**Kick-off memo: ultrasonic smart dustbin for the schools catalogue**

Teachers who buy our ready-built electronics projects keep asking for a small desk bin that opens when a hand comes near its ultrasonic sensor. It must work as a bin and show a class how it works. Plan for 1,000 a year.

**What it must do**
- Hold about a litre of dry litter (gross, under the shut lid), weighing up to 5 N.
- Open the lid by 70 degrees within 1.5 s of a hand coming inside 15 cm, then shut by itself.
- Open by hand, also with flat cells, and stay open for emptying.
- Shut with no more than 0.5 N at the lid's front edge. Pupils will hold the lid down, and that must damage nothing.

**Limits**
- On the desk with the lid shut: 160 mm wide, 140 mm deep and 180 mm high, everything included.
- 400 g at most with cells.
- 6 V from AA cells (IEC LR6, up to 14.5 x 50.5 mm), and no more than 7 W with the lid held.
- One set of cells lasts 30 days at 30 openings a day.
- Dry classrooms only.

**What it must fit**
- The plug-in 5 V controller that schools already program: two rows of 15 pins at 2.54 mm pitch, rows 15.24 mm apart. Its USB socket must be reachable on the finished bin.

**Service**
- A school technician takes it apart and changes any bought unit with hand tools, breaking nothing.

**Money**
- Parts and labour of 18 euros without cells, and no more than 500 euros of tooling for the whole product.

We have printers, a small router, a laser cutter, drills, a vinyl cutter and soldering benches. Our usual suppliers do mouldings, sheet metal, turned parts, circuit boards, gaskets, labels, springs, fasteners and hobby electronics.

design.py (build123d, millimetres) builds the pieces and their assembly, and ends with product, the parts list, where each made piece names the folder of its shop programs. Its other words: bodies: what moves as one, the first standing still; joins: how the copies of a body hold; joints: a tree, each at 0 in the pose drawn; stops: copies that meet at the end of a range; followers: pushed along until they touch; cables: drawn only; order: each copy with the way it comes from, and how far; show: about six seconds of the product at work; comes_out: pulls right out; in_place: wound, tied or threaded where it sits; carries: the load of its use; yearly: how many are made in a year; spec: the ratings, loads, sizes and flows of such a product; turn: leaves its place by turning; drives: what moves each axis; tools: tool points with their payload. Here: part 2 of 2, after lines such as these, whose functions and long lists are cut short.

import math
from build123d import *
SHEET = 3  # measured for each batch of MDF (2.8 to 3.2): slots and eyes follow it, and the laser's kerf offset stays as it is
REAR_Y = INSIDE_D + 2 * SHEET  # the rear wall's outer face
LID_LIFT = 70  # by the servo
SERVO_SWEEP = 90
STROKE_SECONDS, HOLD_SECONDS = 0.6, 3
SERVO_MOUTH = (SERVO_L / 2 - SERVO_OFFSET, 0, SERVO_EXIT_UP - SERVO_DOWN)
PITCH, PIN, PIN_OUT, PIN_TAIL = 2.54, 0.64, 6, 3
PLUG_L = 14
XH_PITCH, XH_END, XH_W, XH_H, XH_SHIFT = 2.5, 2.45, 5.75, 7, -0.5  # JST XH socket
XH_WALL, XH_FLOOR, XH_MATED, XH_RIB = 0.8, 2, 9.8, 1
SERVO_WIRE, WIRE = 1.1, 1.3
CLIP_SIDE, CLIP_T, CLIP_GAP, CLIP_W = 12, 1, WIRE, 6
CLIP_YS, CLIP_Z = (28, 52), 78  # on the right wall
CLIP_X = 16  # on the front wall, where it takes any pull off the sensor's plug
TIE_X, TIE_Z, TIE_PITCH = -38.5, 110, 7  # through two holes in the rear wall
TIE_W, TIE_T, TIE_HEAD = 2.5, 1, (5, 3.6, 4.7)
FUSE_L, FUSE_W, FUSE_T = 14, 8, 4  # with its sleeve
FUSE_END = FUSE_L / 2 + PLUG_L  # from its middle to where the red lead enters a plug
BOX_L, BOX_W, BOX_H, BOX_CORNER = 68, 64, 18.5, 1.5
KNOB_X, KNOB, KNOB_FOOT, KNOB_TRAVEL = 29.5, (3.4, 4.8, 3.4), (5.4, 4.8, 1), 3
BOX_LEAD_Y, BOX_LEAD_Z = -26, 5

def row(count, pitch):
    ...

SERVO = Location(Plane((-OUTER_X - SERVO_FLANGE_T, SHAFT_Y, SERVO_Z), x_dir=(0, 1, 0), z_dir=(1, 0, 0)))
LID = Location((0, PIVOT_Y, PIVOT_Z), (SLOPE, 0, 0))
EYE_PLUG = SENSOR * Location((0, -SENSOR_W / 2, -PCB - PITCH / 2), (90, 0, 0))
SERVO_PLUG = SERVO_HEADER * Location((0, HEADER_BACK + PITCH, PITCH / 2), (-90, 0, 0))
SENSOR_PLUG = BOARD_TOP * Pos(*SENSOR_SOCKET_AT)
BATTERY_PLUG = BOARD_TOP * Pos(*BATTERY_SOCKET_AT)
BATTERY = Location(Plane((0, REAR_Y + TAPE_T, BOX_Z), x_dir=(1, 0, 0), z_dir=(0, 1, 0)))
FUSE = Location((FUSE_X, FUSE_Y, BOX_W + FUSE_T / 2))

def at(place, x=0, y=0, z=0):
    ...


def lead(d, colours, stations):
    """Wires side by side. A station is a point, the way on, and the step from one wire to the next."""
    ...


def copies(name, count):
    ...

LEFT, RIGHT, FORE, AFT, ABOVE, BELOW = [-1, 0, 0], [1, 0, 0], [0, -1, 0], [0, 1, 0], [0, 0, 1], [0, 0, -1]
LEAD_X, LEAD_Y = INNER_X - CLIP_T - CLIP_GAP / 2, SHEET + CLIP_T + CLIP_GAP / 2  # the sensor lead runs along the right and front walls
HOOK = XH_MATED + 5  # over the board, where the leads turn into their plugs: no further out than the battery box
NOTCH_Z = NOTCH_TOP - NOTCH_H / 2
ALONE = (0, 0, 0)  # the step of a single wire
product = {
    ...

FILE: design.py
    # Rails   VBAT: four alkaline AA cells, 6.4 V new and 4.8 V spent, through the box's switch (the stop) and the fuse in the red lead to J1.
    #         VCELLS: behind Q1, which blocks reversed cells. It gives 0.4 A in a stroke, and for the 0.3 s of a stall 1.1 A new and 2.2 A spent.
    #         VBOOST: step-up converter U1 holds it at 5.4 V or more, up to 1 A; 5.9 V at most on new cells; a stall on spent ones still leaves the servo 5.1 V.
    #         VSERVO: the same, 0.87 A at stall, behind Q2 (4 A, on by pin D2); live only from the lid's opening to its shutting.
    #         +5V: regulator U2, 250 mA at most, behind diode D2 and held up by C5; the Nano takes 20 mA awake.
    #         USB feeds only this rail: diode D2 keeps it from servo and cells, so the switch always stops the arm.
    #         VSENSOR: 5 V, 15 mA, behind Q4 (on by pin D3); live only for a reading.
    # Servo   driver and potentiometer are in its case; its lead goes to J3: brown GND through shunt R7 (read at pin A7), red VSERVO, orange the pulse from pin D9.
    # Sensor  its lead goes to J2: red VSENSOR, yellow the trigger from pin D7, green the echo to pin D6, black GND.
    # Standby The Nano's power lamp and its own regulator are taken off, so that it sleeps at 0.2 mA. Four times a second it powers the sensor (2 mA for the 30 ms
    #         of its start) and takes a reading (35 mA for 5 ms). With the converter and 30 openings a day that is 1.9 mA from the cells: 1900 mAh last six weeks.
    # The Nano opens the lid after two echoes from under 15 cm, shuts it HOLD_SECONDS after the last, and then switches the servo off.
    # It spreads each stroke over STROKE_SECONDS: at full speed the arm would fling the lid past upright.
    # After 0.5 A for 0.3 s (a blocked lid), or 10 s open, it parks the arm, switches the servo off and waits until the beam is clear.
    # If it hangs, its watchdog resets it, and R6 keeps the servo off. Under 1.2 V a cell (read at pin A6) it leaves the lid shut and flashes its lamp L.
    # That program is specified here, not written
    "cables": [
        *lead(SERVO_WIRE, ("orange", "red", "brown"), [
            (at(SERVO, *SERVO_MOUTH), (-0.3, 1, 0), (0, 0, SERVO_WIRE)),
            ((-73, 74.5, 130), (-1, 0.1, -0.8), (-0.5, 0.3, 0.95)),
            ((-83.5, 78.5, 112), (0, 0.4, -1), (-0.7, 0.8, 0.3)),
            ((-76.5, 90.5, 94), (0.6, 0.5, -1), (-0.8, 0.7, -0.2)),
            ((-64, 95, 77.5), (1, 0.1, -0.8), (-0.7, 0, -0.9)),
            ((-50, 93, 67), (1, 0, -0.6), (-0.5, 0, -1)),
            ((-39, 97.5, 67), (0.5, 0.8, 1.2), (0.9, -0.4, -0.5)),
            ((-45.5, 101, 80), (-0.4, -0.1, 1), (SERVO_WIRE, 0, 0.3)),
            ((-47, 97, 91), (0.2, -0.6, 1), (SERVO_WIRE, 0, 0)),
            *[((TIE_X, REAR_Y + SERVO_WIRE / 2, TIE_Z + z), ABOVE, (SERVO_WIRE, 0, 0)) for z in row(2, 2 * TIE_W)],
            ((TIE_X, 90, 130), (0, 0.15, 1), (SERVO_WIRE, 0, 0)),
            ((-29, 92, 141), RIGHT, (0, 0, -1.4)),
            (at(SERVO_PLUG, z=PLUG_L - 2), BELOW, (-PITCH, 0, 0))]),
        *lead(WIRE, ("red", "yellow", "green", "black"), [
            (at(EYE_PLUG, z=PLUG_L - 2), BELOW, (PITCH, 0, 0)),
            ((2.5, 6.5, 82), (0.8, -0.35, -1), (1.2, 0, 1)),
            ((CLIP_X - CLIP_W, LEAD_Y, CLIP_Z), RIGHT, (0, 0, WIRE)),
            ((LEAD_X - 9, LEAD_Y, CLIP_Z), RIGHT, (0, 0, WIRE)),
            ((LEAD_X, LEAD_Y + 9, CLIP_Z), AFT, (0, 0, WIRE)),
            ((LEAD_X, CLIP_YS[0] - CLIP_W, CLIP_Z), AFT, (0, 0, WIRE)),
            ((LEAD_X, CLIP_YS[1] + CLIP_W, CLIP_Z), AFT, (0, 0, WIRE)),
            ((LEAD_X, 70, 100), (0, 0.15, 1), (0, -WIRE, 0)),
            ((LEAD_X, REAR_Y - SHEET - 1, NOTCH_Z), AFT, (0, 0, WIRE)),
            ((LEAD_X, REAR_Y + 4, NOTCH_Z), AFT, (0, 0, WIRE)),
            (at(SENSOR_PLUG, -12, 17, HOOK - 1), (-1, 0.2, 0), (0, 0, WIRE)),
            (at(SENSOR_PLUG, 0, 6, HOOK), BELOW, (-2, 0, 0)),
            (at(SENSOR_PLUG, z=XH_MATED - 2), FORE, (-XH_PITCH, 0, 0))]),
        # From the battery box to the fuse, from the fuse to the plug, and the black wire beside them
        *lead(WIRE, ["red"], [
            (at(BATTERY, BOX_L / 2 - 2, BOX_LEAD_Y, BOX_LEAD_Z - WIRE / 2), RIGHT, ALONE),
            (at(FUSE, FUSE_END + 1, 0, -10), RIGHT, ALONE),
            (at(FUSE, FUSE_END + 6, 0, -5), ABOVE, ALONE),
            (at(FUSE, FUSE_END - 2), LEFT, ALONE)]),
        *lead(WIRE, ["red"], [
            (at(FUSE, 2 - FUSE_END), LEFT, ALONE),
            (at(FUSE, -FUSE_END - 6, 5.5, 1), AFT, ALONE),
            (at(FUSE, -FUSE_END, 11, 2), RIGHT, ALONE),
            (at(BATTERY_PLUG, XH_PITCH / 2, -6, HOOK), ABOVE, ALONE),
            (at(BATTERY_PLUG, XH_PITCH / 2, 0, XH_MATED - 2), FORE, ALONE)]),
        *lead(WIRE, ["black"], [
            (at(BATTERY, BOX_L / 2 - 2, BOX_LEAD_Y, BOX_LEAD_Z + WIRE / 2), RIGHT, ALONE),
            (at(FUSE, FUSE_END + 4, 5, -3), (0, 0.8, 1), ALONE),
            (at(FUSE, FUSE_L, 10, 2), (-1, 0.2, 0.2), ALONE),
            (at(BATTERY_PLUG, -XH_PITCH / 2, -6, HOOK), ABOVE, ALONE),
            (at(BATTERY_PLUG, -XH_PITCH / 2, 0, XH_MATED - 2), FORE, ALONE)]),
    ],
    "order": [
        {"group": "face", "steps": [
            {"put": ["Front wall-1"]},
            {"put": ["Sensor board-1", *copies("Sensor can", 2), *copies("Sensor mesh", 2), *copies("Sensor cone", 2), "Sensor crystal-1", "Sensor header-1"], "from": AFT, "travel": 25},
            {"put": ["Spectacles-1"], "from": FORE, "travel": 15},  # the cans locate them
            {"put": ["Cable clip-3"], "from": AFT, "travel": 15}]},
        {"group": "lever", "steps": [
            {"put": ["Lift arm-1"]},
            {"put": ["Horn-1"], "from": LEFT, "travel": 15},
            {"put": copies("Arm screw", 2), "from": LEFT, "travel": 15},
            {"put": copies("Arm nut", 2), "from": RIGHT, "travel": 15}]},
        {"group": "left side", "steps": [
            {"put": ["Left wall-1"]},
            {"put": ["Servo case-1", "Servo base heads-1", "Servo output-1"], "from": LEFT, "travel": 25},
            {"put": copies("Servo screw", 2), "from": LEFT, "travel": 30},
            {"put": copies("Servo nut", 2), "from": RIGHT, "travel": 15},
            {"put": ["@lever"], "from": RIGHT, "travel": 15},
            {"put": ["Horn screw-1"], "from": RIGHT, "travel": 15},
            {"put": ["Cushion-1"], "from": ABOVE, "travel": 20}]},
        {"group": "right side", "steps": [
            {"put": ["Right wall-1"]},
            {"put": copies("Cable clip", 2), "from": LEFT, "travel": 15},
            {"put": ["Cushion-2"], "from": ABOVE, "travel": 20}]},
        {"group": "controller", "steps": [
            {"put": ["Carrier board-1"]},
            {"put": [*copies("Nano socket", 2), "Servo header-1", "Sensor socket-1", "Battery socket-1"], "from": AFT, "travel": 15}]},
        {"group": "back", "steps": [
            {"put": ["Rear wall-1"]},
            {"put": copies("Board screw", 4), "from": FORE, "travel": 20},
            {"put": copies("Spacer", 4), "from": AFT, "travel": 15},
            {"put": ["@controller"], "from": AFT, "travel": 20},
            {"put": copies("Board nut", 4), "from": AFT, "travel": 20},
            {"put": ["Nano board-1", "Nano pins-1", "Nano USB-1"], "from": AFT, "travel": 15}]},
        # The floor lies on an offcut of the sheet. Each hand slides one end wall onto it and keeps hold.
        {"group": "tray", "steps": [
            {"put": ["Floor-1"]},
            {"put": ["@face"], "from": FORE, "travel": 20},
            {"put": ["@back"], "from": AFT, "travel": 20}]},
        # The right wall lies flat on a block, clear of its slots. The tray is lowered into it, long tabs first, and then stands by itself.
        {"put": ["@right side"]},
        {"put": ["@tray"], "from": LEFT, "travel": 25},
        {"put": ["Key-2"], "from": FORE, "travel": 15},
        {"put": ["Key-4"], "from": AFT, "travel": 15},
        {"put": ["Eye plug-1"], "from": BELOW, "travel": 15},  # threaded in through the notch; the module's marks are read through the open side
        # One hand stands the lid's lug in the ear, swings it shut past the tongue and steadies it; the other lowers the left wall.
        {"put": ["Lid-1"], "turn": {"at": at(LID), "axis": LEFT, "angle": 90}, "from": LEFT, "travel": 20},
        {"put": ["@left side"], "from": LEFT, "travel": 35},
        {"put": ["Key-1"], "from": FORE, "travel": 15},
        {"put": ["Key-3"], "from": AFT, "travel": 15},
        # The bin is stood up, and the battery box is slid along the bench onto its tape, so that it stands level with the walls.
        {"put": copies("Battery tape", 2), "from": AFT, "travel": 30},
        {"put": ["Battery box-1", "Battery contacts-1", "Battery switch-1"], "from": AFT, "travel": 30},
        {"put": ["Battery fuse-1"], "from": AFT, "travel": 25},
        {"put": ["Fuse plug-1"], "from": RIGHT, "travel": 15},
        {"put": ["Fuse plug-2"], "from": LEFT, "travel": 15},
        {"put": copies("Cell", 4), "from": AFT, "travel": 25},
        {"put": ["Battery cover-1"], "from": LEFT, "travel": 70},
        {"put": ["Servo plug-1"], "from": ABOVE, "travel": 15},
        {"put": ["Sensor plug-1", "Battery plug-1"], "from": AFT, "travel": 20},
        {"put": ["Cable tie-1"], "in_place": "tied"},
    ],
    "show": [
        {"move": {"switch": KNOB_TRAVEL}, "seconds": 0.6},
        {"move": {"servo": 0}, "seconds": 1},
        {"move": {"servo": SERVO_SWEEP}, "seconds": STROKE_SECONDS},
        {"move": {"servo": SERVO_SWEEP}, "seconds": HOLD_SECONDS},
        {"move": {"servo": 0}, "seconds": STROKE_SECONDS},
    ],
    "carries": [{"on": ["Floor-1"], "newtons": 5}],  # a litre of dry litter
    "spec": {
        "grams": 320,
        "volts": 6,
        "watts": 7,  # with the servo stalled
        "work": [{"drive": "servo", "by": "motor", "out": "lid", "travel": LID_LIFT, "newtons": 10, "rated": 60}],
    },
}
